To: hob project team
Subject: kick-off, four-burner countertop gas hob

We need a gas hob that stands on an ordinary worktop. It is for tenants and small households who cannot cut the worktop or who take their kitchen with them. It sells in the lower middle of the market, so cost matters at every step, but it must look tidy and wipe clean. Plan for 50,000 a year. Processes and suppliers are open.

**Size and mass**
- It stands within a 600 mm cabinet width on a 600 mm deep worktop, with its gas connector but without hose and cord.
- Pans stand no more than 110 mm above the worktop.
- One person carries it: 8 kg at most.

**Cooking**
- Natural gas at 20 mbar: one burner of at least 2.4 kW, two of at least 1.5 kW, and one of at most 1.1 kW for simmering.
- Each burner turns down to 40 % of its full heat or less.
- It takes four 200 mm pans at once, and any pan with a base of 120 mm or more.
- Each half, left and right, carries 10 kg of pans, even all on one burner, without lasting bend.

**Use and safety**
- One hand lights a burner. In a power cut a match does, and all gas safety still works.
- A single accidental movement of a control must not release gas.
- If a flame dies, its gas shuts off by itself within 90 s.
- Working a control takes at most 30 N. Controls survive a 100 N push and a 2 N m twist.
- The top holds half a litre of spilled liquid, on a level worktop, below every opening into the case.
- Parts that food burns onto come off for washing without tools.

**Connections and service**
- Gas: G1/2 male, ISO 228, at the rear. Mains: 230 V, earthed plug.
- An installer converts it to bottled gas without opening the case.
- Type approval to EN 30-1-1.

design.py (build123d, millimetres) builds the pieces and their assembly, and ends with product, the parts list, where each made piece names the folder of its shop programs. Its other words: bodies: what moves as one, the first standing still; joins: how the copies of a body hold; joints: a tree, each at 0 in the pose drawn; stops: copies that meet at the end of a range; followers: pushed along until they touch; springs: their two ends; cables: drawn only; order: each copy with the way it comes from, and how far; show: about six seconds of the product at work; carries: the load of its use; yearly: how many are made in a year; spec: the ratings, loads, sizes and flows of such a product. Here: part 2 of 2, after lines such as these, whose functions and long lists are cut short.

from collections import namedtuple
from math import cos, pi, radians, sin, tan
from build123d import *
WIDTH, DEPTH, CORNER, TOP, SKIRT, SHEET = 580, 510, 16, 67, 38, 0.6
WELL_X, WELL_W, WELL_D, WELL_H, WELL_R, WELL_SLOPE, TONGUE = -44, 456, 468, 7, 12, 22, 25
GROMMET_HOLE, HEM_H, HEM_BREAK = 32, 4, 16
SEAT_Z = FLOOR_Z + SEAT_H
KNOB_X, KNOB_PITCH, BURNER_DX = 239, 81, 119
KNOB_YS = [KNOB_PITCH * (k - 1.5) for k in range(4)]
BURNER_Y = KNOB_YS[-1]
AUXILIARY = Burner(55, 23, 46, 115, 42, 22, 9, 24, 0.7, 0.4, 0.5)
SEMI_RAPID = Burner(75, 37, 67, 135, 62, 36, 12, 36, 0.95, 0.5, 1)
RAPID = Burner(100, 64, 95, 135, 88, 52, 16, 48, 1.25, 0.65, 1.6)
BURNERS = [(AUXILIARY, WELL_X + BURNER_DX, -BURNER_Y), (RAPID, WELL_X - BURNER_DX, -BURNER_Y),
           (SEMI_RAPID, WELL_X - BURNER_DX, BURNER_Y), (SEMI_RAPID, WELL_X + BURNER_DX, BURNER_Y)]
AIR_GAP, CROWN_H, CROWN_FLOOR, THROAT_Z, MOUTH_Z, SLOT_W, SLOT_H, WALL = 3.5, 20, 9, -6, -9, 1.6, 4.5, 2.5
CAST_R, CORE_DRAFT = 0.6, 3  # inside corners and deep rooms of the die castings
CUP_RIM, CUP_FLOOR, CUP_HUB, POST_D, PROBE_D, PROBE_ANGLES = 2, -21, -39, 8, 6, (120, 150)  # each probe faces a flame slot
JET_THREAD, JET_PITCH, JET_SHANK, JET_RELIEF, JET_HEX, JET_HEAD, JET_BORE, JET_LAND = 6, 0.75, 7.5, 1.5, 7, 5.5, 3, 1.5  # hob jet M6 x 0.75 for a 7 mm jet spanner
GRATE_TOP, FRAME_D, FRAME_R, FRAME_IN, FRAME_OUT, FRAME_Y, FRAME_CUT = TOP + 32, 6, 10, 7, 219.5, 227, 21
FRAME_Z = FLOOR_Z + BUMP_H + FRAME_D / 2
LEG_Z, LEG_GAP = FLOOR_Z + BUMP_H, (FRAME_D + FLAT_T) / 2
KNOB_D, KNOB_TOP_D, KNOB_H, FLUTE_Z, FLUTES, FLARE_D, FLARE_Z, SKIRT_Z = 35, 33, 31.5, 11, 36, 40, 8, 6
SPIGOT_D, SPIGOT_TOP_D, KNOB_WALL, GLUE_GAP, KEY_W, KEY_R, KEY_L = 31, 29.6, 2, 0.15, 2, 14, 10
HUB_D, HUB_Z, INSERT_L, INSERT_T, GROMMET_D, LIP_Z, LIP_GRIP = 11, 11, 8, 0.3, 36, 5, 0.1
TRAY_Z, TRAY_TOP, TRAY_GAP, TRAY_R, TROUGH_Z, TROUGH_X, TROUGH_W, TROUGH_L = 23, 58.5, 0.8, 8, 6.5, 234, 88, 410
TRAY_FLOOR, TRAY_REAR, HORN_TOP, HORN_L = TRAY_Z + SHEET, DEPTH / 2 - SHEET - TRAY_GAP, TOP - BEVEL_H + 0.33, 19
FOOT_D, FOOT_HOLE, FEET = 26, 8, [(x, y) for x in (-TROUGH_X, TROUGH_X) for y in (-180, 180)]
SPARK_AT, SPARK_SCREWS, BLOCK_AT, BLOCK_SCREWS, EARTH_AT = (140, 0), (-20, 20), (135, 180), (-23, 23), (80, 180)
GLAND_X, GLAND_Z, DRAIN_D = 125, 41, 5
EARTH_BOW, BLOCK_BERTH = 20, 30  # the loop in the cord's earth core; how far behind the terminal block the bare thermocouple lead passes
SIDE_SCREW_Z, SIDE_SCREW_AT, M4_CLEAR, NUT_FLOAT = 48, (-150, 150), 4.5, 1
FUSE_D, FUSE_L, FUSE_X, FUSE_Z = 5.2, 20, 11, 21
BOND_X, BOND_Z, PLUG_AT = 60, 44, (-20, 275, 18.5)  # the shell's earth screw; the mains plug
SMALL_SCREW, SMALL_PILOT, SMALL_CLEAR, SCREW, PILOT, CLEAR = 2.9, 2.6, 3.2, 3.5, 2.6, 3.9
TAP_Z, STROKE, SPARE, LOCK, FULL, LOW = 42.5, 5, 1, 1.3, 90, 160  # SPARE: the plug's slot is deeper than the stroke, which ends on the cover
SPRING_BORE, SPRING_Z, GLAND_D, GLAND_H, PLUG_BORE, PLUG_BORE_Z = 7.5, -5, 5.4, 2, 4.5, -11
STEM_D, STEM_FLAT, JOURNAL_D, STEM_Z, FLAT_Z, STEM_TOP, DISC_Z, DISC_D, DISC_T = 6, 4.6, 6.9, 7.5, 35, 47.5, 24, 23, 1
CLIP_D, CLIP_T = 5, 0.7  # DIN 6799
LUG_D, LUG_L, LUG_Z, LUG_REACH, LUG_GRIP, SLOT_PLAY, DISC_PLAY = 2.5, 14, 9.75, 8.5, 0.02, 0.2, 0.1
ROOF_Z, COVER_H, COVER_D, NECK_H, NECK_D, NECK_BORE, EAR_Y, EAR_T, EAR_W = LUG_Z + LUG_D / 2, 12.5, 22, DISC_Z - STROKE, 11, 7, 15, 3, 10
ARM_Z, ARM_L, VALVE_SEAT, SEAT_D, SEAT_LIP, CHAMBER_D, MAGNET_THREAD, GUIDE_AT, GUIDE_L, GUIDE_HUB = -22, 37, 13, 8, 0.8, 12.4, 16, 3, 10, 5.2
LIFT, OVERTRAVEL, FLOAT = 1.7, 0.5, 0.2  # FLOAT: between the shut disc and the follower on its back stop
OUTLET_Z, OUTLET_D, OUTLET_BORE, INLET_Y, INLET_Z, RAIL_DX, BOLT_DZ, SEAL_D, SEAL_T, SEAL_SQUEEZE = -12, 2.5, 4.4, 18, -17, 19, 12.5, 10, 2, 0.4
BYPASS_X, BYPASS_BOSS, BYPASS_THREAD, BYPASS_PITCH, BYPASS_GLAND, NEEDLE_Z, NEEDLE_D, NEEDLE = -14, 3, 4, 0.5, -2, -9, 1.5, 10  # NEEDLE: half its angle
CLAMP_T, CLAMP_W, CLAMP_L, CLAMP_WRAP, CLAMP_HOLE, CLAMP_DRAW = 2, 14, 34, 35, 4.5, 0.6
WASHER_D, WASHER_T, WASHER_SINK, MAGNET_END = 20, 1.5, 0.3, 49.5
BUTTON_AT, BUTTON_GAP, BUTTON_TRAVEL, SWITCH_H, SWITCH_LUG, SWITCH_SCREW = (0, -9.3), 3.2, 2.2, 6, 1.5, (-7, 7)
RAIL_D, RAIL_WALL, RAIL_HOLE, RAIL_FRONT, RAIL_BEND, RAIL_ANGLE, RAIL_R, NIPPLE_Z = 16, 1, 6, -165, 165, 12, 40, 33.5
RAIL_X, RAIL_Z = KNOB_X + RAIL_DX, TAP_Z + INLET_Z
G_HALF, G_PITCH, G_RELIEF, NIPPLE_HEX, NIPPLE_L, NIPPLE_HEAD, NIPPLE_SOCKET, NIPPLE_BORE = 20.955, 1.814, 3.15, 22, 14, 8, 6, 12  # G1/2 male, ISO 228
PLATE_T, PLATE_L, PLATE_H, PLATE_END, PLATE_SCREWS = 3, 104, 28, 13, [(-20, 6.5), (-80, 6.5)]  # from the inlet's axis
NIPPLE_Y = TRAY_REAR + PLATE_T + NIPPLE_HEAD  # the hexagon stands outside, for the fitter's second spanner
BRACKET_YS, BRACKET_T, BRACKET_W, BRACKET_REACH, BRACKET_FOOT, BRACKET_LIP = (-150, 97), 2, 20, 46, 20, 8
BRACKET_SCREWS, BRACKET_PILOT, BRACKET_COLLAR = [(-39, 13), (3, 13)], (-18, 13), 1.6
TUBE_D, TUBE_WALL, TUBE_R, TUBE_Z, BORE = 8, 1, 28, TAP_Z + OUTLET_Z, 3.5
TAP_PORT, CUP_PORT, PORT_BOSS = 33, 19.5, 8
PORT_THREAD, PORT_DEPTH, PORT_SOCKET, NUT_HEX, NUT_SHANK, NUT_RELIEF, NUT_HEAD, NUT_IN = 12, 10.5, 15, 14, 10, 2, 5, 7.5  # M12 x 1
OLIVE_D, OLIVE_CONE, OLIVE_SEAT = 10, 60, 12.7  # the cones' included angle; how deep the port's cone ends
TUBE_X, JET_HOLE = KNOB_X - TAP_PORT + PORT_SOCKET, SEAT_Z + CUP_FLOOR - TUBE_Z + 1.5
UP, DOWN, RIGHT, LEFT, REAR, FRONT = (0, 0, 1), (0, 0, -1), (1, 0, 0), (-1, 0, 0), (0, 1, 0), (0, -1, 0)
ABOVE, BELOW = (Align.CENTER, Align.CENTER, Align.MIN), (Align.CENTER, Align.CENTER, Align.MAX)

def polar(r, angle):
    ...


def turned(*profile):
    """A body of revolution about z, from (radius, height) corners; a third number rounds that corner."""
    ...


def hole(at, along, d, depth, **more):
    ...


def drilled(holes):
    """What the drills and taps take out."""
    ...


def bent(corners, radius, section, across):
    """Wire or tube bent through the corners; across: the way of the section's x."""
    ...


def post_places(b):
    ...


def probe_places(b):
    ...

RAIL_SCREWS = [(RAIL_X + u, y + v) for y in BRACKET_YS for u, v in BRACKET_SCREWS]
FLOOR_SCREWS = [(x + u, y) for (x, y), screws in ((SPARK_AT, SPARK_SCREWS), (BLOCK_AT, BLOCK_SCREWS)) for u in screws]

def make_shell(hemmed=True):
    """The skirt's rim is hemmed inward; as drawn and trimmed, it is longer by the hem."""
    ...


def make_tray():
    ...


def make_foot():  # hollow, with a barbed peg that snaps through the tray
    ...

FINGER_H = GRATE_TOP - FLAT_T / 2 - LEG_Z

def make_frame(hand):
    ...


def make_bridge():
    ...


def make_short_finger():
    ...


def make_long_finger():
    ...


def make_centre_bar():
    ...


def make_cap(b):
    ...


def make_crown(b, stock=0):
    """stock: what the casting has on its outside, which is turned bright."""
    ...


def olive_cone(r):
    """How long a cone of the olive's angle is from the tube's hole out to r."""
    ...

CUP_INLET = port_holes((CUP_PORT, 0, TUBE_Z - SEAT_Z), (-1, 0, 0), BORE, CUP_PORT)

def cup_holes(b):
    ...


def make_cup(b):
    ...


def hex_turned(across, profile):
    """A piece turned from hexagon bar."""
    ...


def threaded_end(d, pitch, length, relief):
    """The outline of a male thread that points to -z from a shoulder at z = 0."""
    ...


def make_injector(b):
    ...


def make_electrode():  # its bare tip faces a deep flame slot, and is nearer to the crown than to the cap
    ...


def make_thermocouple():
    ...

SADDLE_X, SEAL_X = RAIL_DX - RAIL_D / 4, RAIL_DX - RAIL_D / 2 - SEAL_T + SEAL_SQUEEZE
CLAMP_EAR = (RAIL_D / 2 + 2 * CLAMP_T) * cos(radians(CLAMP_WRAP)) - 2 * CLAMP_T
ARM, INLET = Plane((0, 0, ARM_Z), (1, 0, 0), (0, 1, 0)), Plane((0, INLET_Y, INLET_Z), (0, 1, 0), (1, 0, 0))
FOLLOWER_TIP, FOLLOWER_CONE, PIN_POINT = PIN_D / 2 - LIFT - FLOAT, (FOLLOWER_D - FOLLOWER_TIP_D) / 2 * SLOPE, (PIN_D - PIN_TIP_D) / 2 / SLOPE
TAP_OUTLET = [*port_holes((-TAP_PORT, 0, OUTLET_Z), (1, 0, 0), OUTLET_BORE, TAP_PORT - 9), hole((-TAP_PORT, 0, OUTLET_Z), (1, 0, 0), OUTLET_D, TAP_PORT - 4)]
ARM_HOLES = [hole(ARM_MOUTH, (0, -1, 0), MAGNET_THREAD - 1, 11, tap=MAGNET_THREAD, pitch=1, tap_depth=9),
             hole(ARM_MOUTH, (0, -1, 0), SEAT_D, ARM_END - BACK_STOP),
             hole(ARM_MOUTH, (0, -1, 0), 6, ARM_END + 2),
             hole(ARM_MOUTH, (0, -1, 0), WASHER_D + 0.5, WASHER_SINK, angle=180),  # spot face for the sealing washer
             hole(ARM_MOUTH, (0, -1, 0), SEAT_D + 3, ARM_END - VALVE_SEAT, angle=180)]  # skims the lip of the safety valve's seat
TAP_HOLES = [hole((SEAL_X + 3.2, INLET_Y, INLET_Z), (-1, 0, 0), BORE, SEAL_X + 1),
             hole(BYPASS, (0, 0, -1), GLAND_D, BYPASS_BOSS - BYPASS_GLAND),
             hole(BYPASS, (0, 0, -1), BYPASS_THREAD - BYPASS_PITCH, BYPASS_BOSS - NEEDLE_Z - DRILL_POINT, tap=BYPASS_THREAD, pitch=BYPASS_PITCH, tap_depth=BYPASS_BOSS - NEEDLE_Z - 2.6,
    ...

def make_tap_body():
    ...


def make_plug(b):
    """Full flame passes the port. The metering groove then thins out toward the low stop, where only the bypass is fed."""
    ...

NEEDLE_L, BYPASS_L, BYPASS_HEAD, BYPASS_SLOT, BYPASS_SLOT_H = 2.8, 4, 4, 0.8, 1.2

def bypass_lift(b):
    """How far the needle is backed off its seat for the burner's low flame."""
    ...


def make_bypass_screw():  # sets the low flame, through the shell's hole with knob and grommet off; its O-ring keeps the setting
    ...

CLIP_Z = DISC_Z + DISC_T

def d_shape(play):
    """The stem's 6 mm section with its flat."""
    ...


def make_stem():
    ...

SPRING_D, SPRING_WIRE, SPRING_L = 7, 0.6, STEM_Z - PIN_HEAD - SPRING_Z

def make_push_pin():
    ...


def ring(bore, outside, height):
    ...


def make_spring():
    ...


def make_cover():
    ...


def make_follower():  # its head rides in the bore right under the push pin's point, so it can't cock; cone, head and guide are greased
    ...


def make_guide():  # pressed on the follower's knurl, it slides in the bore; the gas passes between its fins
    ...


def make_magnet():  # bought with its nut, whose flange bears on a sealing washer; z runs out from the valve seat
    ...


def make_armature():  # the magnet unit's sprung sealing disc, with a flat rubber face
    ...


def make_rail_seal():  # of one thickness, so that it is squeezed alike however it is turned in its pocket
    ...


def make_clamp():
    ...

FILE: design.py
def make_disc():  # works the ignition switch, and ends the push on the cover's neck
    return ring(STEM_D + DISC_PLAY, DISC_D, DISC_T)


SWITCH_TABS = [(x, BUTTON_AT[1] - 6, COVER_H + SWITCH_H / 2) for x in (-5, 5)]
BUTTON_Z = COVER_H + 1 + BUTTON_TRAVEL

def make_switch():  # bought; its ring lies round the cover's neck, and a screw of its own holds it
    with BuildPart() as switch:
        with BuildSketch(Plane.XY.offset(COVER_H)):
            Circle(NECK_D / 2 + 2)
            SlotCenterPoint(Vector(SWITCH_SCREW) / 2, SWITCH_SCREW, 7)
            Circle(NECK_D / 2 + 0.1, mode=Mode.SUBTRACT)
            with Locations(SWITCH_SCREW):
                Circle(SMALL_CLEAR / 2, mode=Mode.SUBTRACT)
        extrude(amount=SWITCH_LUG)
        with Locations((0, 0, COVER_H)):  # clears the fillet at the neck's root
            Cone(NECK_D / 2 + CAST_R, NECK_D / 2, CAST_R, align=ABOVE, mode=Mode.SUBTRACT)
        with Locations((*BUTTON_AT, COVER_H)):
            Box(20, 6.6, SWITCH_H, align=ABOVE)
        with Locations(*SWITCH_TABS):
            Box(2.8, 6, 0.8)
        with Locations((*BUTTON_AT, BUTTON_Z - BUTTON_TRAVEL)):
            Cylinder(1.3, SWITCH_H, align=ABOVE, mode=Mode.SUBTRACT)
    return switch.part


def make_button():
    top = DISC_Z - BUTTON_GAP
    return turned((0, BUTTON_Z), (1.25, BUTTON_Z), (1.25, top - 0.4), (0.8, top), (0, top))


# Knobs
def knob_key(play):
    """A rib in the cap and its groove in the knob: they set the pointer to the stem's flat and carry the torque."""
    with BuildPart() as key:
        with BuildSketch(Plane.XY.offset(KNOB_H - KNOB_WALL + GLUE_GAP)):
            with Locations((0, -KEY_R - 0.8)):
                Rectangle(KEY_W + 2 * play, 1.6 + 2 * play)
        extrude(amount=KEY_L + play, dir=(0, 0, -1), taper=1)
    return key.part


def make_knob():
    top, inner, socket, flare = KNOB_H - KNOB_WALL, SPIGOT_D / 2 - KNOB_WALL, TAP_Z + STEM_TOP - TOP, FLARE_D / 2
    with BuildPart() as knob:
        add(turned((0, HUB_Z), (HUB_D / 2, HUB_Z), (HUB_D / 2 + 0.3, top - KNOB_WALL, 0.8), (SPIGOT_TOP_D / 2 - KNOB_WALL, top - KNOB_WALL, 0.8), (inner, FLUTE_Z - KNOB_WALL, 1),
                   (KNOB_D / 2 - 1, FLUTE_Z - KNOB_WALL, 1), (flare - 1.7, FLARE_Z - 1), (flare - 1.6, SKIRT_Z), (flare, SKIRT_Z), (flare - 0.05, FLARE_Z, 1), (KNOB_D / 2, FLUTE_Z),
                   (SPIGOT_D / 2, FLUTE_Z), (SPIGOT_TOP_D / 2, top, 1.2), (3.4, top), (3.2, socket + KNOB_WALL, 0.8), (0, socket + KNOB_WALL)))
        add(knob_key(0.05), mode=Mode.SUBTRACT)
        with BuildSketch(Plane.XY.offset(HUB_Z)):  # seat for the spring insert
            add(d_shape(INSERT_T))
        extrude(amount=INSERT_L, mode=Mode.SUBTRACT)
        with BuildSketch(Plane.XY.offset(HUB_Z + INSERT_L)):  # socket for the 6 mm flatted stem
            add(d_shape(0.22))
        extrude(amount=socket - INSERT_L - HUB_Z, taper=1, mode=Mode.SUBTRACT)
    return knob.part


def make_knob_spring():
    with BuildPart() as insert:
        with BuildSketch():
            add(d_shape(INSERT_T))
            add(d_shape(0), mode=Mode.SUBTRACT)
        extrude(amount=INSERT_L)
    return insert.part


def make_knob_cap():
    lean = (KNOB_D - KNOB_TOP_D) / 2 / (KNOB_H - FLUTE_Z)
    with BuildPart() as cap:
        add(turned((SPIGOT_D / 2 + GLUE_GAP, FLUTE_Z), (KNOB_D / 2, FLUTE_Z), (KNOB_TOP_D / 2, KNOB_H, 1), (0, KNOB_H), (0, KNOB_H - KNOB_WALL + GLUE_GAP),
                   (SPIGOT_TOP_D / 2 + GLUE_GAP, KNOB_H - KNOB_WALL + GLUE_GAP, 1)))
        add(knob_key(0))
        with PolarLocations(KNOB_D / 2 + 0.7, FLUTES, 180 / FLUTES):
            with Locations(Plane((lean, 0, FLUTE_Z - 1), (0, 1, 0), (-lean, 0, 1))):
                Cylinder(1.2, KNOB_H, align=ABOVE, mode=Mode.SUBTRACT)
        with Locations((0, -11.5, KNOB_H)):  # pointer
            Box(1.4, 5, 1.2, mode=Mode.SUBTRACT)
    return cap.part


def make_grommet():  # a dome under the knob's skirt: it sheds spills outward, and its lip seals on the stem
    r, neck, lip = GROMMET_D / 2, GROMMET_HOLE / 2, STEM_D / 2 - LIP_GRIP
    return turned((neck - 1.4, -2), (neck, -2), (neck + 0.6, -1), (neck + 0.6, -SHEET), (neck, -SHEET), (neck, 0), (r, 0), (r, 0.8), (neck - 1, 2.2), (6.5, 3), (lip + 1.2, LIP_Z),
                  (lip, LIP_Z), (lip, LIP_Z - 0.6), (6, 1.9), (neck - 1.4, 1.1))


# Gas lines
RISE = NIPPLE_Z - RAIL_Z
RAIL = [(0, RAIL_FRONT, 0), (0, RAIL_BEND, 0), (0, RAIL_BEND + RISE / tan(radians(RAIL_ANGLE)), RISE), (0, NIPPLE_Y - NIPPLE_HEAD + NIPPLE_SOCKET, RISE)]
RAIL_HOLE_YS = [y + INLET_Y for y in KNOB_YS]
SHORT_RUN = TUBE_X - (WELL_X + BURNER_DX + CUP_PORT - PORT_SOCKET)
LONG_RUN = SHORT_RUN + 2 * BURNER_DX
SHORT_TUBE = [(0, 0, 0), (-34, 0, 0), (-SHORT_RUN / 2, -(SHORT_RUN / 2 - 34) * tan(radians(30)), 0), (34 - SHORT_RUN, 0, 0), (-SHORT_RUN, 0, 0)]
LONG_TUBE = [(0, 0, 0), (-200, 0, 0), (-200 - KNOB_PITCH, -KNOB_PITCH, 0), (-LONG_RUN, -KNOB_PITCH, 0)]


def tube_section(d, wall):
    with BuildSketch() as section:
        Circle(d / 2)
        Circle(d / 2 - wall, mode=Mode.SUBTRACT)
    return section.sketch


def make_rail():
    with BuildPart() as rail:
        add(bent(RAIL, RAIL_R, tube_section(RAIL_D, RAIL_WALL), (1, 0, 0)))
        add(drilled(hole((-RAIL_D / 2, y, 0), (1, 0, 0), RAIL_HOLE, 4) for y in RAIL_HOLE_YS), mode=Mode.SUBTRACT)
    return rail.part


RAIL_PLUG = [(0, -2), (RAIL_D / 2, -2), (RAIL_D / 2, 0), (RAIL_D / 2 - RAIL_WALL - 0.05, 0), (RAIL_D / 2 - RAIL_WALL - 0.05, 4.5), (RAIL_D / 2 - RAIL_WALL - 0.5, 5), (0, 5)]


def make_rail_plug():
    return turned(*RAIL_PLUG)


def make_nipple():
    with BuildPart() as nipple:
        add(hex_turned(NIPPLE_HEX, [(0, -NIPPLE_L), *threaded_end(G_HALF, G_PITCH, NIPPLE_L, G_RELIEF), (13, 0), (13, NIPPLE_HEAD), (0, NIPPLE_HEAD)]))
        Cylinder(NIPPLE_BORE / 2, 2 * NIPPLE_L + 2, mode=Mode.SUBTRACT)
        with Locations((0, 0, NIPPLE_HEAD - NIPPLE_SOCKET)):
            Cylinder(RAIL_D / 2 + 0.05, NIPPLE_SOCKET, align=ABOVE, mode=Mode.SUBTRACT)
    return nipple.part


PLATE_HOLES = [hole((u, v, PLATE_T), (0, 0, -1), 4.2, PLATE_T + 3, tap=5, pitch=0.8, tap_depth=PLATE_T + 2) for u, v in PLATE_SCREWS]


def make_inlet_plate():  # brazed to nipple and rail and bolted to the tray's rear wall, it takes the fitter's torque and the hose's pull
    with BuildPart() as plate:
        with BuildSketch():
            with Locations((PLATE_END - PLATE_L / 2, 0)):
                RectangleRounded(PLATE_L, PLATE_H, 3)
            Circle(RAIL_D / 2 + 0.05, mode=Mode.SUBTRACT)
        extrude(amount=PLATE_T)
        add(drilled(PLATE_HOLES), mode=Mode.SUBTRACT)
    return plate.part


BRACKET_BASE, BRACKET_TOP = TROUGH_Z + SHEET - RAIL_Z, -3

def make_bracket():  # its foot spans the trough
    t = BRACKET_T
    with BuildPart() as bracket:
        with BuildSketch(Plane.YZ) as side:
            Polygon((0, BRACKET_BASE), (BRACKET_FOOT, BRACKET_BASE), (BRACKET_FOOT, BRACKET_BASE + t), (t, BRACKET_BASE + t), (t, BRACKET_TOP), (0, BRACKET_TOP), align=None)
            fillet(side.vertices().sort_by_distance((0, BRACKET_BASE))[0], 2 * t)
            fillet(side.vertices().sort_by_distance((t, BRACKET_BASE + t))[0], t)
        extrude(side.sketch, BRACKET_W / 2)
        extrude(side.sketch, -BRACKET_REACH)
        with Locations((-BRACKET_W / 2, 0, BRACKET_BASE + BRACKET_LIP)):
            Box(BRACKET_REACH, 10, 20, align=(Align.MAX, Align.CENTER, Align.MIN), mode=Mode.SUBTRACT)
        Cylinder(RAIL_D / 2, 10, rotation=(90, 0, 0), mode=Mode.SUBTRACT)
        with Locations(*((*at, BRACKET_BASE) for at in BRACKET_SCREWS)):  # collars, tapped M4
            Cylinder(2 + t / 2, t + BRACKET_COLLAR, align=ABOVE)
        with Locations(*BRACKET_SCREWS, BRACKET_PILOT):
            Hole(2, 30)
    return bracket.part


def make_short_tube():
    return bent(SHORT_TUBE, TUBE_R, tube_section(TUBE_D, TUBE_WALL), (0, 0, 1))


def make_long_tube():
    return bent(LONG_TUBE, TUBE_R, tube_section(TUBE_D, TUBE_WALL), (0, 0, 1))


def make_tube_nut():  # its cone and the port's close the olive on the tube
    bore, mouth = TUBE_D / 2 + 0.1, OLIVE_D / 2
    return hex_turned(NUT_HEX, [(bore, olive_cone(mouth) - olive_cone(bore) - NUT_SHANK), (mouth, -NUT_SHANK), *threaded_end(PORT_THREAD, 1, NUT_SHANK, NUT_RELIEF),
                                (8.2, 0), (8.2, NUT_HEAD), (bore, NUT_HEAD)])


def make_olive():  # bought, with a cone at each end; z runs out from the port's mouth
    r, out, cone = TUBE_D / 2, OLIVE_D / 2, olive_cone(OLIVE_D / 2)
    return turned((r, -OLIVE_SEAT), (r + 0.05, -OLIVE_SEAT), (out, cone - OLIVE_SEAT), (out, -NUT_IN), (r + 0.05, cone - NUT_IN), (r, cone - NUT_IN))

# Bought electrical units and standard parts
def make_generator():
    with BuildPart() as unit:
        Box(60, 40, 24, align=ABOVE)
        with Locations(*(Plane((-30, y, 14), z_dir=(-1, 0, 0)) for y in (-15, -5, 5, 15))):
            Cylinder(3, 8, align=ABOVE)
        with Locations((33, -8, 14), (33, 8, 14)):
            Box(8, 4.8, 0.8)
        with Locations(*((x, 0) for x in SPARK_SCREWS)):
            Cylinder(PILOT / 2, 10, align=ABOVE, mode=Mode.SUBTRACT)
    return unit.part


def make_terminal_block():
    with BuildPart() as block:
        Box(34, 20, 16, align=ABOVE)
        with Locations((FUSE_X, 0, 16)):  # fuse holder on the live pole
            Box(FUSE_D + 1.6, 24, 8, align=ABOVE)
        with Locations((FUSE_X, 0, FUSE_Z)):
            Box(FUSE_D - 0.7, FUSE_L + 0.4, 10, align=ABOVE, mode=Mode.SUBTRACT)
            Cylinder(FUSE_D / 2, FUSE_L + 0.4, rotation=(90, 0, 0), mode=Mode.SUBTRACT)
        with Locations(*((x, y, 8) for x in (-11, 0, 11) for y in (-10, 10))):
            Cylinder(1.75, 8, rotation=(90, 0, 0), mode=Mode.SUBTRACT)
        Box(BLOCK_SCREWS[1] - BLOCK_SCREWS[0] + 9, 9, 12, align=ABOVE)  # closed lugs for the screws, clear of the poles
        with Locations(*((x, 0) for x in BLOCK_SCREWS)):
            Cylinder(PILOT / 2, 10, align=ABOVE, mode=Mode.SUBTRACT)
    return block.part


def make_mains_plug():  # CEE 7/7; z runs from the cord to the pins
    with BuildPart() as plug:
        add(turned((0, 0), (5, 0), (6, 16), (14, 24), (18.5, 40), (18.5, 43), (18, 43), (18, 61), (0, 61)))
        with Locations((-9.5, 0, 61), (9.5, 0, 61)):
            Cylinder(2.4, 19, align=ABOVE)
    return plug.part


def make_earth_tag():
    with BuildPart() as tag:
        add(ring(4.3, 8, 0.8))
        with Locations((0, -9, 0)):
            Box(3.5, 12, 0.8, align=ABOVE)
    return tag.part


def make_spring_nut():  # clips over the tray's edge; z runs out from the skirt
    edge, t = TRAY_TOP - SIDE_SCREW_Z + NUT_FLOAT, TRAY_GAP
    with BuildPart() as nut:
        with Locations((0, (edge + t - 6) / 2, -SHEET)):
            Box(12, edge + t + 6, 2 * t + SHEET, align=BELOW)
        with Locations((0, (edge - 6) / 2, -SHEET - t)):
            Box(12, edge + 6, SHEET, align=BELOW, mode=Mode.SUBTRACT)
        add(turned((0, -2 * (SHEET + t)), (3.2, -2 * (SHEET + t)), (2.8, -6), (0, -6)))
        Cylinder(2, 14, mode=Mode.SUBTRACT)
        Cylinder(M4_CLEAR / 2, 2 * (SHEET + t), mode=Mode.SUBTRACT)
    return nut.part


def make_gland():
    with BuildPart() as gland:
        add(turned((3.3, -8), (6, -8), (6, 5.5), (8.3, 5.5), (8.3, 17), (6, 22), (3.3, 22)))
        add(hex_turned(15, [(3.3, 0), (9, 0), (9, 3.5), (3.3, 3.5)]))
    return gland.part


def make_nut(d, across, height):
    return hex_turned(across, [(d / 2, 0), (across, 0), (across, height), (d / 2, height)])


def make_bolt(d, length, across, head):
    return hex_turned(across, [(0, -length), (d / 2, -length), (d / 2, 0), (across, 0), (across, head), (0, head)])


def make_cover_screw():
    return turned((0, -8), (1.2, -8), (1.5, -7.7), (1.5, -1.86), (3.36, 0), (0, 0))


def make_pan_screw(d, length, head, height, point):
    return turned((0, -length), (0.1 * d if point else d / 2 - 0.4, -length), (d / 2, (0.8 * d if point else 0.4) - length), (d / 2, 0), (head / 2, 0),
                  (head / 2, height / 2), (head / 3, height), (0, height))


def make_clip():
    with BuildPart() as clip:
        add(ring(CLIP_D, 11, CLIP_T))
        with Locations((0, 5)):
            Box(4.2, 10, 2, mode=Mode.SUBTRACT)
    return clip.part


def make_o_ring():
    with BuildPart() as o_ring:
        Torus(2.25, 0.75)
    return o_ring.part


if __name__ == "__main__":
    taps = [Pos(KNOB_X, y, TAP_Z) for y in KNOB_YS]
    knobs = [Pos(KNOB_X, y, TOP) for y in KNOB_YS]
    seats = [Pos(x, y, SEAT_Z) for b, x, y in BURNERS]
    semi = seats[2:]
    probes = [[seat * Pos(*probe_places(b)[k], -SHEET) * Rot(0, 0, PROBE_ANGLES[k] + 90) for seat, (b, x, y) in zip(seats, BURNERS)] for k in (0, 1)]
    posts = [(x + u, y + v) for b, x, y in BURNERS for u, v in post_places(b)]
    ports = [place for tap, seat in zip(taps, seats) for place in (tap * Pos(-TAP_PORT, 0, OUTLET_Z) * Rot(0, -90, 0), seat * Pos(CUP_PORT, 0, TUBE_Z - SEAT_Z) * Rot(0, 90, 0))]
    tubes = [Pos(TUBE_X, y, TUBE_Z) * Rot(180 * (y > 0), 0, 0) for y in KNOB_YS]
    arms = [tap * ARM.location for tap in taps]
    bypasses = [tap * Pos(BYPASS_X, 0, bypass_lift(b)) for tap, (b, x, y) in zip(taps, BURNERS)]
    plate, gland = Pos(RAIL_X, TRAY_REAR + PLATE_T, NIPPLE_Z) * Rot(90, 0, 0), Pos(GLAND_X, TRAY_REAR, GLAND_Z) * Rot(-90, 0, 0)
    saddles = [tap * INLET.location for tap in taps]
    grates = [Pos(WELL_X, 0, LEG_Z) * Rot(0, 0, turn) for turn in (0, 180)]
    rail, over, lid, jet = Pos(RAIL_X, 0, RAIL_Z), Rot(180, 0, 0), Pos(0, 0, CROWN_H), Pos(0, 0, CUP_FLOOR)
    short_fingers = [grate * place for grate in grates for s in (-1, 1) for place in (
        Pos(FRAME_OUT - LEG_GAP, s * BURNER_Y) * Rot(0, 0, 180), Pos(BURNER_DX, s * (FRAME_Y - LEG_GAP)) * Rot(0, 0, -90 * s))]
    small_screws = [*(Pos(x, y, SEAT_Z) for x, y in posts), *(Pos(x, y, TRAY_Z) * over for x, y in posts),
                    *(tap * Pos(*SWITCH_SCREW, COVER_H + SWITCH_LUG) for tap in taps)]
    sides = [*(Pos(s, DEPTH / 2, SIDE_SCREW_Z) * Rot(90, 180, 0) for s in SIDE_SCREW_AT), *(Pos(-WIDTH / 2, s, SIDE_SCREW_Z) * Rot(90, -90, 0) for s in SIDE_SCREW_AT)]
    earths = [Pos(*EARTH_AT, TRAY_FLOOR), Pos(BOND_X, DEPTH / 2 - SHEET, BOND_Z) * Rot(90, 0, 180)]

    def each(places, piece, shift=Location()):
        return [place * shift * piece for place in places]

    assembly = Compound(children=[
        Location() * make_shell(),  # Shell-1
        Location() * make_tray(),  # Tray-1
        *each([Pos(at) for at in FEET], make_foot()),  # Foot
        Pos(WELL_X, 0, FRAME_Z) * make_frame(1),  # Right grate frame-1
        Pos(WELL_X, 0, FRAME_Z) * make_frame(-1),  # Left grate frame-1
        *each(grates, make_bridge(), Pos(FRAME_IN + LEG_GAP, 0)),  # Bridge
        *each(grates, make_centre_bar(), Pos(BURNER_DX, 0, FINGER_H)),  # Centre bar
        *each(short_fingers, make_short_finger()),  # Short finger
        *each([grate * Pos(FRAME_IN + LEG_GAP, y) for grate in grates for y in (-BURNER_Y, BURNER_Y)], make_long_finger()),  # Long finger
        seats[0] * lid * make_cap(AUXILIARY),  # Auxiliary cap-1
        seats[1] * lid * make_cap(RAPID),  # Rapid cap-1
        *each(semi, make_cap(SEMI_RAPID), lid),  # Semi-rapid cap
        seats[0] * make_crown(AUXILIARY),  # Auxiliary crown-1
        seats[1] * make_crown(RAPID),  # Rapid crown-1
        *each(semi, make_crown(SEMI_RAPID)),  # Semi-rapid crown
        seats[0] * make_cup(AUXILIARY),  # Auxiliary cup-1
        seats[1] * make_cup(RAPID),  # Rapid cup-1
        *each(semi, make_cup(SEMI_RAPID)),  # Semi-rapid cup
        seats[0] * jet * make_injector(AUXILIARY),  # Auxiliary injector-1
        seats[1] * jet * make_injector(RAPID),  # Rapid injector-1
        *each(semi, make_injector(SEMI_RAPID), jet),  # Semi-rapid injector
        *each(probes[0], make_thermocouple()),  # Thermocouple
        *each(probes[1], make_electrode()),  # Electrode
        *each(probes[0] + probes[1], make_clip(), Pos(0, 0, -WALL - 0.9)),  # Probe clip
        rail * make_rail(),  # Rail-1
        rail * Pos(0, RAIL_FRONT) * Rot(-90, 0, 0) * make_rail_plug(),  # Rail plug-1
        Pos(RAIL_X, NIPPLE_Y, NIPPLE_Z) * Rot(90, 0, 0) * make_nipple(),  # Inlet nipple-1
        plate * make_inlet_plate(),  # Inlet plate-1
        *each([plate * Pos(*at, PLATE_T + SHEET) for at in PLATE_SCREWS], make_bolt(5, 6, 8, 3.5)),  # Inlet bolt
        *each([rail * Pos(0, y) for y in BRACKET_YS], make_bracket()),  # Rail bracket
        *each(tubes[::3], make_short_tube()),  # Short feed tube
        *each(tubes[1:3], make_long_tube()),  # Long feed tube
        *each(ports, make_tube_nut(), Pos(0, 0, NUT_SHANK - NUT_IN)),  # Tube nut
        *each(ports, make_olive()),  # Olive
        *each(taps, make_tap_body()),  # Tap body
        taps[0] * make_plug(AUXILIARY),  # Auxiliary plug-1
        taps[1] * make_plug(RAPID),  # Rapid plug-1
        *each(taps[2:], make_plug(SEMI_RAPID)),  # Semi-rapid plug
        *each(taps, make_stem()),  # Stem
        *each(taps, turned((0, 0), (LUG_D / 2, 0), (LUG_D / 2, LUG_L), (0, LUG_L)), Pos(0, -LUG_REACH, LUG_Z) * Rot(-90, 0, 0)),  # Cross pin
        *each(taps, make_push_pin()),  # Push pin
        *each(taps, make_spring(), Pos(0, 0, SPRING_Z)),  # Return spring
        *each(taps, ring(3.2, 7, 0.5), Pos(0, 0, SPRING_Z - 0.5)),  # Gland washer
        *each(taps, make_o_ring(), Pos(0, 0, SPRING_Z - 0.5 - GLAND_H / 2)),  # Pin seal
        *each(taps, make_cover()),  # Tap cover
        *each([tap * Pos(0, y, EAR_T) for tap in taps for y in (-EAR_Y, EAR_Y)], make_cover_screw()),  # Cover screw
        *each(bypasses, make_bypass_screw()),  # Bypass screw
        *each(bypasses, make_o_ring(), Pos(0, 0, BYPASS_GLAND + GLAND_H / 2)),  # Bypass seal
        *each(arms, make_follower(), Pos(0, 0, FOLLOWER_TIP)),  # Follower
        *each(arms, make_guide(), Pos(0, 0, FOLLOWER_TIP + GUIDE_AT + GUIDE_L / 2)),  # Follower guide
        *each(arms, make_magnet(), Pos(0, 0, VALVE_SEAT)),  # Magnet unit
        *each(arms, ring(MAGNET_THREAD + 0.2, WASHER_D, WASHER_T), Pos(0, 0, ARM_L)),  # Sealing washer
        *each(arms, make_armature(), Pos(0, 0, VALVE_SEAT)),  # Safety valve disc
        *each(saddles, make_rail_seal(), Pos(0, 0, SEAL_X)),  # Rail seal
        *each(saddles, make_clamp(), Pos(0, 0, RAIL_DX)),  # Rail clamp
        *each([saddle * Pos(0, s, RAIL_DX + CLAMP_EAR + CLAMP_T) for saddle in saddles for s in (-BOLT_DZ, BOLT_DZ)], make_bolt(4, 10, 7, 2.8)),  # Clamp bolt
        *each(taps, make_disc(), Pos(0, 0, DISC_Z)),  # Switch disc
        *each(taps, make_clip(), Pos(0, 0, CLIP_Z)),  # Disc clip
        *each(taps, make_switch()),  # Ignition switch
        *each(taps, make_button(), Pos(BUTTON_AT)),  # Switch button
        *each(knobs, make_knob()),  # Knob
        *each(knobs, make_knob_cap()),  # Knob cap
        *each(knobs, make_knob_spring(), Pos(0, 0, HUB_Z)),  # Knob spring
        *each(knobs, make_grommet()),  # Grommet
        Pos(*SPARK_AT, TRAY_FLOOR) * make_generator(),  # Spark generator-1
        Pos(*BLOCK_AT, TRAY_FLOOR) * make_terminal_block(),  # Terminal block-1
        Pos(*BLOCK_AT, TRAY_FLOOR) * Pos(FUSE_X, 0, FUSE_Z) * Rot(90, 0, 0) * Cylinder(FUSE_D / 2, FUSE_L),  # Fuse-1
        gland * make_gland(),  # Cord gland-1
        gland * Pos(0, 0, -SHEET - 6) * make_nut(12, 18, 6),  # Gland nut-1
        Pos(PLUG_AT) * Rot(0, -90, 0) * make_mains_plug(),  # Mains plug-1
        *each(earths, make_pan_screw(4, 8, 8, 3.1, False), Pos(0, 0, -SHEET) * over),  # Earth screw
        *each(earths, ring(4.3, 8, 0.8)),  # Lock washer
        *each(earths, make_earth_tag(), Pos(0, 0, 0.8)),  # Earth tag
        *each(earths, make_nut(4, 7, 3.2), Pos(0, 0, 1.6)),  # Earth nut
        *each(sides, make_spring_nut()),  # Spring nut
        *each(small_screws, make_pan_screw(SMALL_SCREW, 9.5, 5.5, 2.4, True)),  # Small screw
        *each(sides, make_pan_screw(4, 8, 8, 3.1, False)),  # Side screw
        *each([Pos(*at, TRAY_Z) * over for at in FLOOR_SCREWS], make_pan_screw(SCREW, 9.5, 6.6, 2.9, True)),  # Tray screw
        *each([Pos(*at, TROUGH_Z) * over for at in RAIL_SCREWS], make_pan_screw(4, 6, 8, 3.1, False)),  # Bracket screw
    ])

TAPS = range(1, 5)
SIZES = ["Auxiliary {}-1", "Rapid {}-1", "Semi-rapid {}-1", "Semi-rapid {}-2"]  # in the order of the knobs
FRAMES = ["Right grate frame-1", "Left grate frame-1"]
TUBES = ["Short feed tube-1", "Long feed tube-1", "Long feed tube-2", "Short feed tube-2"]
PLUGS, EARTH = [size.format("plug") for size in SIZES], ("Lock washer", "Earth tag", "Earth nut")
ENAMEL, CASTING, ZINC = "black paint", "aluminium", "zinc steel"

MADE = {
    "Shell": ("stainless steel 430", "stainless steel"), "Tray": ("galvanised steel DX51D", ZINC), "Foot": ("rubber EPDM", "black rubber"),
    **{name: ("mild steel S235", ENAMEL) for name in ("Right grate frame", "Left grate frame", "Bridge", "Centre bar", "Short finger", "Long finger")},
    **{f"{size} {kind}": how for size in ("Auxiliary", "Semi-rapid", "Rapid") for kind, how in (
        ("cap", ("steel DC01", "#3c3c3e paint")), ("crown", ("aluminium A380", CASTING)), ("cup", ("aluminium A380", CASTING)), ("injector", ("brass C360", "brass")),
        ("plug", ("brass C360", "brass")))},
    "Rail": ("mild steel S235", ZINC), "Rail plug": ("cold-heading steel C10C", ZINC), "Inlet nipple": ("mild steel S235", ZINC), "Rail bracket": ("steel DC01", ZINC),
    "Inlet plate": ("mild steel S235", ZINC), "Bypass screw": ("brass C360", "brass"),
    "Short feed tube": ("aluminium 3003-H14", "aluminium"), "Long feed tube": ("aluminium 3003-H14", "aluminium"), "Tube nut": ("brass C360", "brass"),
    "Tap body": ("aluminium A380", CASTING), "Stem": ("brass C260", "brass"), "Push pin": ("bolt steel 23MnB4", "steel"),
    "Return spring": ("spring steel", "steel"), "Tap cover": ("aluminium A380", CASTING), "Follower": ("brass C260", "brass"),
    "Follower guide": ("PA6", "white plastic"),
    "Rail seal": ("rubber NBR", "black rubber"), "Rail clamp": ("steel DC01", ZINC), "Switch disc": ("galvanised steel DX51D", ZINC),
    "Knob": ("PA6-GF30", "black plastic"), "Knob cap": ("PC-ABS", "chrome"), "Grommet": ("silicone", "black rubber")}
MAGNET = "thermoelectric magnet unit for gas taps 15 mV, with M16 x 1 nut and sprung NBR disc, holds from 1.2 mm of lift, 1 mm sprung overtravel"
SWITCH = "gas tap ignition switch 250 V 1 A, normally open, closes at 1 of 2.2 mm travel"

BOUGHT = {
    "Thermocouple": {"bought": "gas hob thermocouple 15 mV with coaxial lead", "material": "copper", "finish": "copper"},
    "Electrode": {"bought": "ceramic spark electrode 15 kV with lead", "material": "ceramic", "finish": "white plastic", "grams": 5},
    "Magnet unit": {"bought": MAGNET, "material": "brass", "finish": "brass", "grams": 18,
                    "threads": [{"male": True, "d": MAGNET_THREAD, "pitch": 1, "from": [0, 0, ARM_L + WASHER_T - VALVE_SEAT], "to": [0, 0, ARM_L - VALVE_SEAT - 7]}]},
    "Safety valve disc": {"bought": MAGNET, "material": "steel", "finish": "black rubber", "grams": 1},
    "Ignition switch": {"bought": SWITCH, "material": "PBT-GF30 V0", "finish": "black plastic", "grams": 3},
    "Switch button": {"bought": SWITCH, "material": "PBT-GF30 V0", "finish": "red plastic", "grams": 0.1},
    "Spark generator": {"bought": "spark generator 230 V 0.6 W, four outlets", "material": "PBT-GF30 V0", "finish": "#7a2a2a plastic", "grams": 80},
    "Terminal block": {"bought": "shrouded three-pole terminal block 250 V with fuse clips in the live pole", "material": "PA6-GF30 V0", "finish": "white plastic", "grams": 15},
    "Mains plug": {"bought": "earthed mains plug CEE 7/7 250 V 16 A, moulded on its cord", "material": "PVC", "finish": "white plastic", "grams": 45},
    "Earth tag": {"bought": "ring terminal M4", "material": "brass", "finish": "brass"},
    "Sealing washer": {"bought": "aluminium sealing washer DIN 7603 A 16 x 20", "material": "aluminium", "finish": "aluminium"},
    "Fuse": {"bought": "glass fuse 5 x 20, T 1 A 250 V", "material": "glass", "finish": "clear", "grams": 1},
    "Lock washer": {"bought": "serrated lock washer DIN 6798 A 4.3", "material": "spring steel", "finish": ZINC},
    "Cross pin": {"bought": "hardened dowel pin ISO 8734 2.5 m6 x 14", "material": "bearing steel 100Cr6", "finish": "steel"},
    "Knob spring": {"bought": "barbed D spring clip for knobs on a 6 x 4.6 stem", "material": "spring steel", "finish": "blackened steel"},
    "Spring nut": {"bought": "U-clip spring nut M4 for a 0.6 panel", "material": "spring steel", "finish": ZINC,
                   "threads": [{"male": False, "d": 4, "pitch": 0.7, "from": [0, 0, -2 * SHEET - TRAY_GAP], "to": [0, 0, -6]}]},
    "Olive": {"bought": "compression olive for 8 mm tube", "material": "aluminium", "finish": "aluminium", "grams": 0.4},
    **{name: {"bought": size} for name, size in {
        "Probe clip": "DIN6799 5", "Gland washer": "ISO7089 M3", "Pin seal": "ORING 3x1.5", "Clamp bolt": "ISO4017 M4x10",
        "Disc clip": "DIN6799 5", "Bypass seal": "ORING 3x1.5", "Cover screw": "ISO10642 M3x8", "Inlet bolt": "ISO4017 M5x6",
        "Cord gland": "GLAND M12", "Gland nut": "ISO4035 M12x1.5", "Earth screw": "ISO7045 M4x8", "Earth nut": "ISO4032 M4",
        "Side screw": "ISO7045 M4x8", "Bracket screw": "ISO7045 M4x6", "Small screw": "TAPPING 2.9x9.5", "Tray screw": "TAPPING 3.5x9.5"}.items()}}


def tapped(holes):
    return [{"male": False, "d": h["tap"], "pitch": h.get("pitch", 0.7),
             **{end: list(Vector(h["at"]) + Vector(h["along"]) * depth) for end, depth in (("from", h.get("tap_from", 0)), ("to", h["tap_depth"]))}} for h in holes if "tap" in h]


def male(d, pitch, length, z=0):
    return [{"male": True, "d": d, "pitch": pitch, "from": [0, 0, z], "to": [0, 0, z - length]}]


THREADS = {"Tap body": tapped(TAP_OUTLET + ARM_HOLES + TAP_HOLES), "Tube nut": male(PORT_THREAD, 1, NUT_SHANK), "Inlet nipple": male(G_HALF, G_PITCH, NIPPLE_L),
           "Inlet plate": tapped(h | {"tap_depth": PLATE_T} for h in PLATE_HOLES), "Bypass screw": male(BYPASS_THREAD, BYPASS_PITCH, BYPASS_L, BYPASS_GLAND),
           "Rail bracket": tapped(hole((*at, BRACKET_BASE), UP, 3.3, 0, tap=4, tap_depth=BRACKET_T + BRACKET_COLLAR) for at in BRACKET_SCREWS),
           **{f"{size} cup": tapped(CUP_INLET + cup_holes(RAPID)) for size in ("Auxiliary", "Semi-rapid", "Rapid")},
           **{f"{size} injector": male(JET_THREAD, JET_PITCH, JET_SHANK) for size in ("Auxiliary", "Semi-rapid", "Rapid")}}


def copies(name, first, last):
    return [f"{name}-{k}" for k in range(first, last + 1)]


def put(names, way=UP, travel=40):
    return {"put": [names] if isinstance(names, str) else names, "from": way, "travel": travel}


def group(name, *steps):
    return {"group": name, "steps": list(steps)}


def grate_wires(g):
    return [f"Bridge-{g}", *copies("Short finger", 4 * g - 3, 4 * g), *copies("Long finger", 2 * g - 1, 2 * g)]


def tap_steps(k):
    return [group(f"stem {k}", put(f"Stem-{k}"), put(f"Cross pin-{k}", FRONT, 15)),
            group(f"guided follower {k}", put(f"Follower-{k}"), put(f"Follower guide-{k}", REAR, 15)),
            group(f"knob {k}", put(f"Knob-{k}"), put(f"Knob spring-{k}", DOWN, 15), put(f"Knob cap-{k}")),
            group(f"bypass {k}", put(f"Bypass screw-{k}"), put(f"Bypass seal-{k}", DOWN, 15)),
            group(f"tap {k}", put(f"Tap body-{k}"), put(f"@bypass {k}"), put(f"@guided follower {k}", REAR), put(f"Sealing washer-{k}", REAR),
                  put([f"Magnet unit-{k}", f"Safety valve disc-{k}"], REAR), put(PLUGS[k - 1]),
                  *(put(f"{name}-{k}") for name in ("Pin seal", "Gland washer", "Return spring", "Push pin")), put(f"@stem {k}"),
                  put(f"Tap cover-{k}", UP, 50), put(copies("Cover screw", 2 * k - 1, 2 * k)), put([f"Ignition switch-{k}", f"Switch button-{k}"], UP, 50),
                  put(f"Small screw-{16 + k}"), put(f"Switch disc-{k}"), put(f"Disc clip-{k}", FRONT, 15), put(f"Rail seal-{k}", RIGHT, 15)),
            group(f"tube {k}", put(TUBES[k - 1]), put(f"Tube nut-{2 * k - 1}", RIGHT, 30), put(f"Olive-{2 * k - 1}", RIGHT, 15),
                  put(f"Tube nut-{2 * k}", LEFT, 30), put(f"Olive-{2 * k}", LEFT, 15)),
            group(f"cup {k}", put(SIZES[k - 1].format("cup")), put(SIZES[k - 1].format("injector")), put([f"Thermocouple-{k}", f"Electrode-{k}"]),
                  *(put(f"Probe clip-{k + 4 * n}", (*polar(1, angle), 0), 15) for n, angle in enumerate(PROBE_ANGLES)))]


def tap_joints(k):
    at = [KNOB_X, KNOB_YS[k - 1], TAP_Z]
    return [{"name": f"turn {k}", "type": "hinge", "on": "hob", "moves": f"plug {k}", "at": at, "axis": UP, "range": [0, LOW], "after": {f"push {k}": LOCK + 0.5},
             "holds_by": [PLUGS[k - 1], f"Tap body-{k}"]},  # the return spring presses the greased taper into its seat
            {"name": f"push {k}", "type": "slide", "on": f"plug {k}", "moves": f"stem {k}", "at": at, "axis": DOWN, "range": [0, STROKE]},  # away from off, it returns only to LOCK
            *({"name": f"{name} {k}", "type": "slide", "on": "hob", "moves": f"{body} {k}", "at": [*at[:2], TAP_Z + ARM_Z], "axis": REAR, "range": [0, LIFT + more]}
              for name, body, more in (("lift", "follower", FLOAT), ("safety", "valve", OVERTRAVEL))),  # the magnet unit's spring returns the disc, and the disc the follower
            {"name": f"spark {k}", "type": "slide", "on": "hob", "moves": f"button {k}", "at": [at[0] + BUTTON_AT[0], at[1] + BUTTON_AT[1], TAP_Z + BUTTON_Z], "axis": DOWN, "range": [0, BUTTON_TRAVEL]}]


def cable(d, finish, start, leaving, *rest):
    """A lead that leaves start, passes the points and arrives at the last one in the last direction."""
    points, arriving = [Vector(p) for p in (start, *rest[:-1])], rest[-1]
    ways = [leaving, *(tuple((b - a).normalized()) for a, b in zip(points, points[2:])), arriving]
    return {"d": d, "finish": finish, "through": [["hob", list(p), way] for p, way in zip(points, ways)]}


def wiring():  # silicone-insulated leads
    brown, blue, earth, lead_z = "brown plastic", "blue plastic", "green plastic", TUBE_Z + 10
    tabs = [[(KNOB_X + u, y + v - 2.5, TAP_Z + z) for y in KNOB_YS] for u, v, z in SWITCH_TABS]
    poles = [[(BLOCK_AT[0] + u, BLOCK_AT[1] + v, TRAY_FLOOR + 8) for u in (-11, 0, 11)] for v in (6.2, -6.2)]  # earth, neutral, live; in and out
    feeds, split_end = [(SPARK_AT[0] + 36.5, SPARK_AT[1] + v, TRAY_FLOOR + 14) for v in (-8, 8)], (GLAND_X, TRAY_REAR - 14, GLAND_Z)
    leads = [cable(6.5, "white plastic", PLUG_AT, RIGHT, (30, 285, 8), (GLAND_X - 35, TRAY_REAR + 50, 14), (GLAND_X, TRAY_REAR + 24, GLAND_Z), split_end, FRONT),  # cord 3 x 0.75, 1.5 m long
             *(cable(2.2, colour, split_end, FRONT, (pole[0] - bow, pole[1] + 25, pole[2] + 2), pole, FRONT)
               for colour, pole, bow in zip((earth, blue, brown), poles[0], (EARTH_BOW, 0, 0))),  # the earth core is the longest, so it parts last if the cord is torn out
             cable(2.2, earth, poles[1][0], FRONT, (EARTH_AT[0] + 14, EARTH_AT[1] - 25, TRAY_Z + 5), (EARTH_AT[0], EARTH_AT[1] - 14, TRAY_FLOOR + 1.9), REAR),
             cable(2.2, earth, poles[1][0], FRONT, (EARTH_AT[0] + 10, EARTH_AT[1] - 20, lead_z), (BOND_X, EARTH_AT[1] + 10, lead_z), (BOND_X, DEPTH / 2 - SHEET - 1.6, BOND_Z + 11), REAR),
             cable(2.2, blue, poles[1][1], FRONT, (150, BURNER_Y, lead_z + 6), (185, 35, lead_z + 6), (190, 0, lead_z), feeds[1], LEFT),
             cable(2.2, brown, poles[1][2], FRONT, (175, 140, lead_z + 6), (KNOB_X - 25, tabs[0][3][1] - 12, lead_z + 14), tabs[0][3], REAR),
             *(cable(2.2, brown, b, FRONT, (x, b[1] - 22, b[2] - dip), (x, a[1] + 10, a[2] - dip), (x + 8, a[1] - 14, a[2] - dip), a, REAR)
               for row, x, dip in zip(tabs, (214, 208), (0, 4)) for a, b in zip(row, row[1:])),
             cable(2.2, brown, tabs[1][2], FRONT, (205, 3, lead_z + 9), (192, -8, lead_z), feeds[0], LEFT)]
    detours = [[], [(100, -32, lead_z), (190, -32, lead_z)], [(-20, 100, lead_z), (100, 70, lead_z)], [(BLOCK_AT[0], BLOCK_AT[1] + BLOCK_BERTH, lead_z + 6)]]
    for (b, x, y), knob_y, outlet, detour in zip(BURNERS, KNOB_YS, (-15, -5, 5, 15), detours):
        couple, electrode = (Vector(x + u, y + v, SEAT_Z - SHEET - 16) for u, v in probe_places(b))
        magnet = Vector(KNOB_X, knob_y + MAGNET_END, TAP_Z + ARM_Z)
        leads += [cable(2, "copper", couple, DOWN, couple + (25, 20, -6), *detour, magnet + (-45, 11, 17), magnet + (-12, 11, 2), magnet, FRONT),
                  cable(2.5, "white plastic", (SPARK_AT[0] - 38, outlet, TRAY_FLOOR + 14), LEFT, (min(x + 20, 80), 0.4 * y, lead_z + 3), electrode + (-12, -y / 6, -7), electrode, UP)]
    return leads


product = {
    "name": "Four-burner countertop gas hob",
    "yearly": 50000,
    "pieces": {**{name: {"folder": name.lower().replace(" ", "_").replace("-", "_"), "material": material, "finish": finish, "threads": THREADS.get(name, [])}
                  for name, (material, finish) in MADE.items()}, **BOUGHT},
    "bodies": {"hob": ["Tray-1"], **{f"plug {k}": [PLUGS[k - 1], f"Pin seal-{k}", f"Gland washer-{k}", f"Return spring-{k}"] for k in TAPS},
               **{f"{body} {k}": [f"{name}-{k}" for name in names] for k in TAPS for body, names in (
                   ("stem", ("Stem", "Cross pin", "Push pin", "Switch disc", "Disc clip", "Knob", "Knob cap", "Knob spring")),  # the spring only holds the push pin against the stem
                   ("follower", ("Follower", "Follower guide")), ("valve", ("Safety valve disc",)), ("button", ("Switch button",)))}},
    "joins": [
        *([foot, "Tray-1", "snap"] for foot in copies("Foot", 1, 4)), *([nut, "Tray-1", "clamp"] for nut in copies("Spring nut", 1, 4)), ["Fuse-1", "Terminal block-1", "snap"],
        *([wire, FRAMES[g - 1], "weld"] for g in (1, 2) for wire in grate_wires(g)),  # resistance welds
        *([f"Centre bar-{g}", f"Bridge-{g}", "weld"] for g in (1, 2)),
        *([frame, "Shell-1", "rests"] for frame in FRAMES),
        *([size.format(upper), size.format(lower), "rests"] for size in SIZES for upper, lower in (("cap", "crown"), ("crown", "cup"))),
        ["Rail plug-1", "Rail-1", "solder"], ["Inlet nipple-1", "Rail-1", "solder"], ["Inlet plate-1", "Inlet nipple-1", "solder"],
        *([bracket, "Rail-1", "weld"] for bracket in copies("Rail bracket", 1, 2)),  # TIG
        *([olive, TUBES[k - 1], "crimp"] for k in TAPS for olive in copies("Olive", 2 * k - 1, 2 * k)),
        *(join for k in TAPS for join in ([f"Cross pin-{k}", f"Stem-{k}", "press"], [f"Knob spring-{k}", f"Knob-{k}", "press"], [f"Knob spring-{k}", f"Stem-{k}", "clamp"],
                                         [f"Knob cap-{k}", f"Knob-{k}", "glue"], [f"Follower guide-{k}", f"Follower-{k}", "press"], [f"Grommet-{k}", "Shell-1", "snap"],
                                         [f"Rail clamp-{k}", "Rail-1", "clamp"], [f"Tap body-{k}", "Rail-1", "clamp"]))],
    "joints": [joint for k in TAPS for joint in tap_joints(k)],
    "stops": [{"joint": f"{joint} {k}", "at": at, "between": [f"{a}-{k}", f"{b}-{k}"]} for k in TAPS for joint, at, a, b in (
        ("turn", 0, "Cross pin", "Tap cover"), ("turn", LOW, "Cross pin", "Tap cover"), ("push", 0, "Cross pin", "Tap cover"),
        ("push", STROKE, "Switch disc", "Tap cover"), ("lift", 0, "Follower", "Tap body"), ("safety", LIFT + OVERTRAVEL, "Safety valve disc", "Magnet unit"))],
    "followers": [{"joint": f"{joint} {k}", "between": [f"{a}-{k}", f"{b}-{k}"], "toward": -1} for k in TAPS for joint, a, b in (
        ("lift", "Follower", "Push pin"), ("safety", "Safety valve disc", "Follower"), ("spark", "Switch button", "Switch disc"))],  # while its flame burns, the magnet keeps the disc open after the push
    "springs": [{"copy": f"Return spring-{k}", "from": [f"plug {k}", [KNOB_X, y, TAP_Z + SPRING_Z]], "to": [f"stem {k}", [KNOB_X, y, TAP_Z + SPRING_Z + SPRING_L]]}
                for k, y in zip(TAPS, KNOB_YS)],
    "cables": wiring(),
    "order": [
        *(step for k in TAPS for step in tap_steps(k)),
        *(group(f"grate {g}", put(FRAMES[g - 1]), put(grate_wires(g)), put(f"Centre bar-{g}")) for g in (1, 2)),
        group("gas train", put("Rail-1"), put("Rail plug-1", FRONT, 15), put("Inlet plate-1", REAR, 20), put("Inlet nipple-1", REAR, 20), put(copies("Rail bracket", 1, 2), DOWN, 20),
              *(put(f"@tap {k}", LEFT, 20) for k in TAPS), put(copies("Rail clamp", 1, 4), RIGHT, 15), put(copies("Clamp bolt", 1, 8), RIGHT, 30),
              *(put(f"@{name} {k}", LEFT, 25) for k in TAPS for name in ("tube", "cup"))),
        group("top", put("Shell-1"), put("Earth screw-2", REAR, 15), *(put(f"{name}-2", FRONT, 15) for name in EARTH)),
        put("Tray-1"), put(copies("Foot", 1, 4), DOWN, 15), put("Cord gland-1", REAR, 20), put("Gland nut-1", FRONT, 15), put(["Spark generator-1", "Terminal block-1"], UP, 60),
        put(["Earth screw-1", *copies("Tray screw", 1, 4)], DOWN, 20), *(put(f"{name}-1") for name in EARTH), put("Fuse-1"), put("Mains plug-1", REAR),
        put(copies("Spring nut", 1, 4)), put("@gas train", UP, 70), put(copies("Small screw", 9, 16) + copies("Bracket screw", 1, 4), DOWN, 20), put(copies("Inlet bolt", 1, 2), FRONT, 15),
        put("@top", UP, 70), put(copies("Small screw", 1, 8)), put(copies("Side screw", 1, 2), REAR, 20), put(copies("Side screw", 3, 4), LEFT, 20),
        put(copies("Grommet", 1, 4)), *(put(f"@knob {k}") for k in TAPS), *(put([size.format(kind) for size in SIZES]) for kind in ("crown", "cap")),
        put("@grate 1", UP, 60), put("@grate 2", UP, 60)],
    "show": [{"move": {"push 2": STROKE}, "seconds": 0.6}, {"move": {"turn 2": FULL}, "seconds": 1}, {"move": {"push 2": LOCK + 0.1}, "seconds": 0.4},
             {"move": {"turn 2": LOW}, "seconds": 0.8}, {"move": {"push 1": STROKE, "push 4": STROKE}, "seconds": 0.5}, {"move": {"turn 1": FULL, "turn 4": FULL}, "seconds": 1},
             {"move": {"push 1": LOCK + 0.1, "push 4": LOCK + 0.1}, "seconds": 0.4}, {"move": {"turn 1": 0, "turn 2": 0, "turn 4": 0}, "seconds": 1},
             {"move": {"push 1": 0, "push 2": 0, "push 4": 0}, "seconds": 0.3}],
    "carries": [{"on": [f"Centre bar-{g}", *grate_wires(g)[1:]], "newtons": 100} for g in (1, 2)],
    "spec": {
        "size": [WIDTH, None, GRATE_TOP], "volts": 230, "watts": 0.6, "mates": [["Inlet nipple-1", "G1/2"]],
        "hot": {size.format("cap"): 400 for size in SIZES},
        "loads": [{"in": "Rail-1", "bar": 0.15}, *({"joint": f"push {k}", "newtons": 100} for k in TAPS), *({"joint": f"turn {k}", "newton_metres": 2} for k in TAPS)],
        "work": [{"drive": f"push {k}", "by": "finger", "out": f"safety {k}", "travel": LIFT, "newtons": 3} for k in TAPS],
        "flows": [{"of": "gas", "bar": 0.02, "in": [RAIL_X, NIPPLE_Y + NIPPLE_L - 2, NIPPLE_Z], "out": [x, y, SEAT_Z + CUP_FLOOR + JET_HEAD - 0.5], "bore": b.jet,
                   "open": {f"push {k}": STROKE, f"turn {k}": FULL}, "shut": {f"push {k}": 0, f"turn {k}": 0}} for k, (b, x, y) in zip(TAPS, BURNERS)]},
}
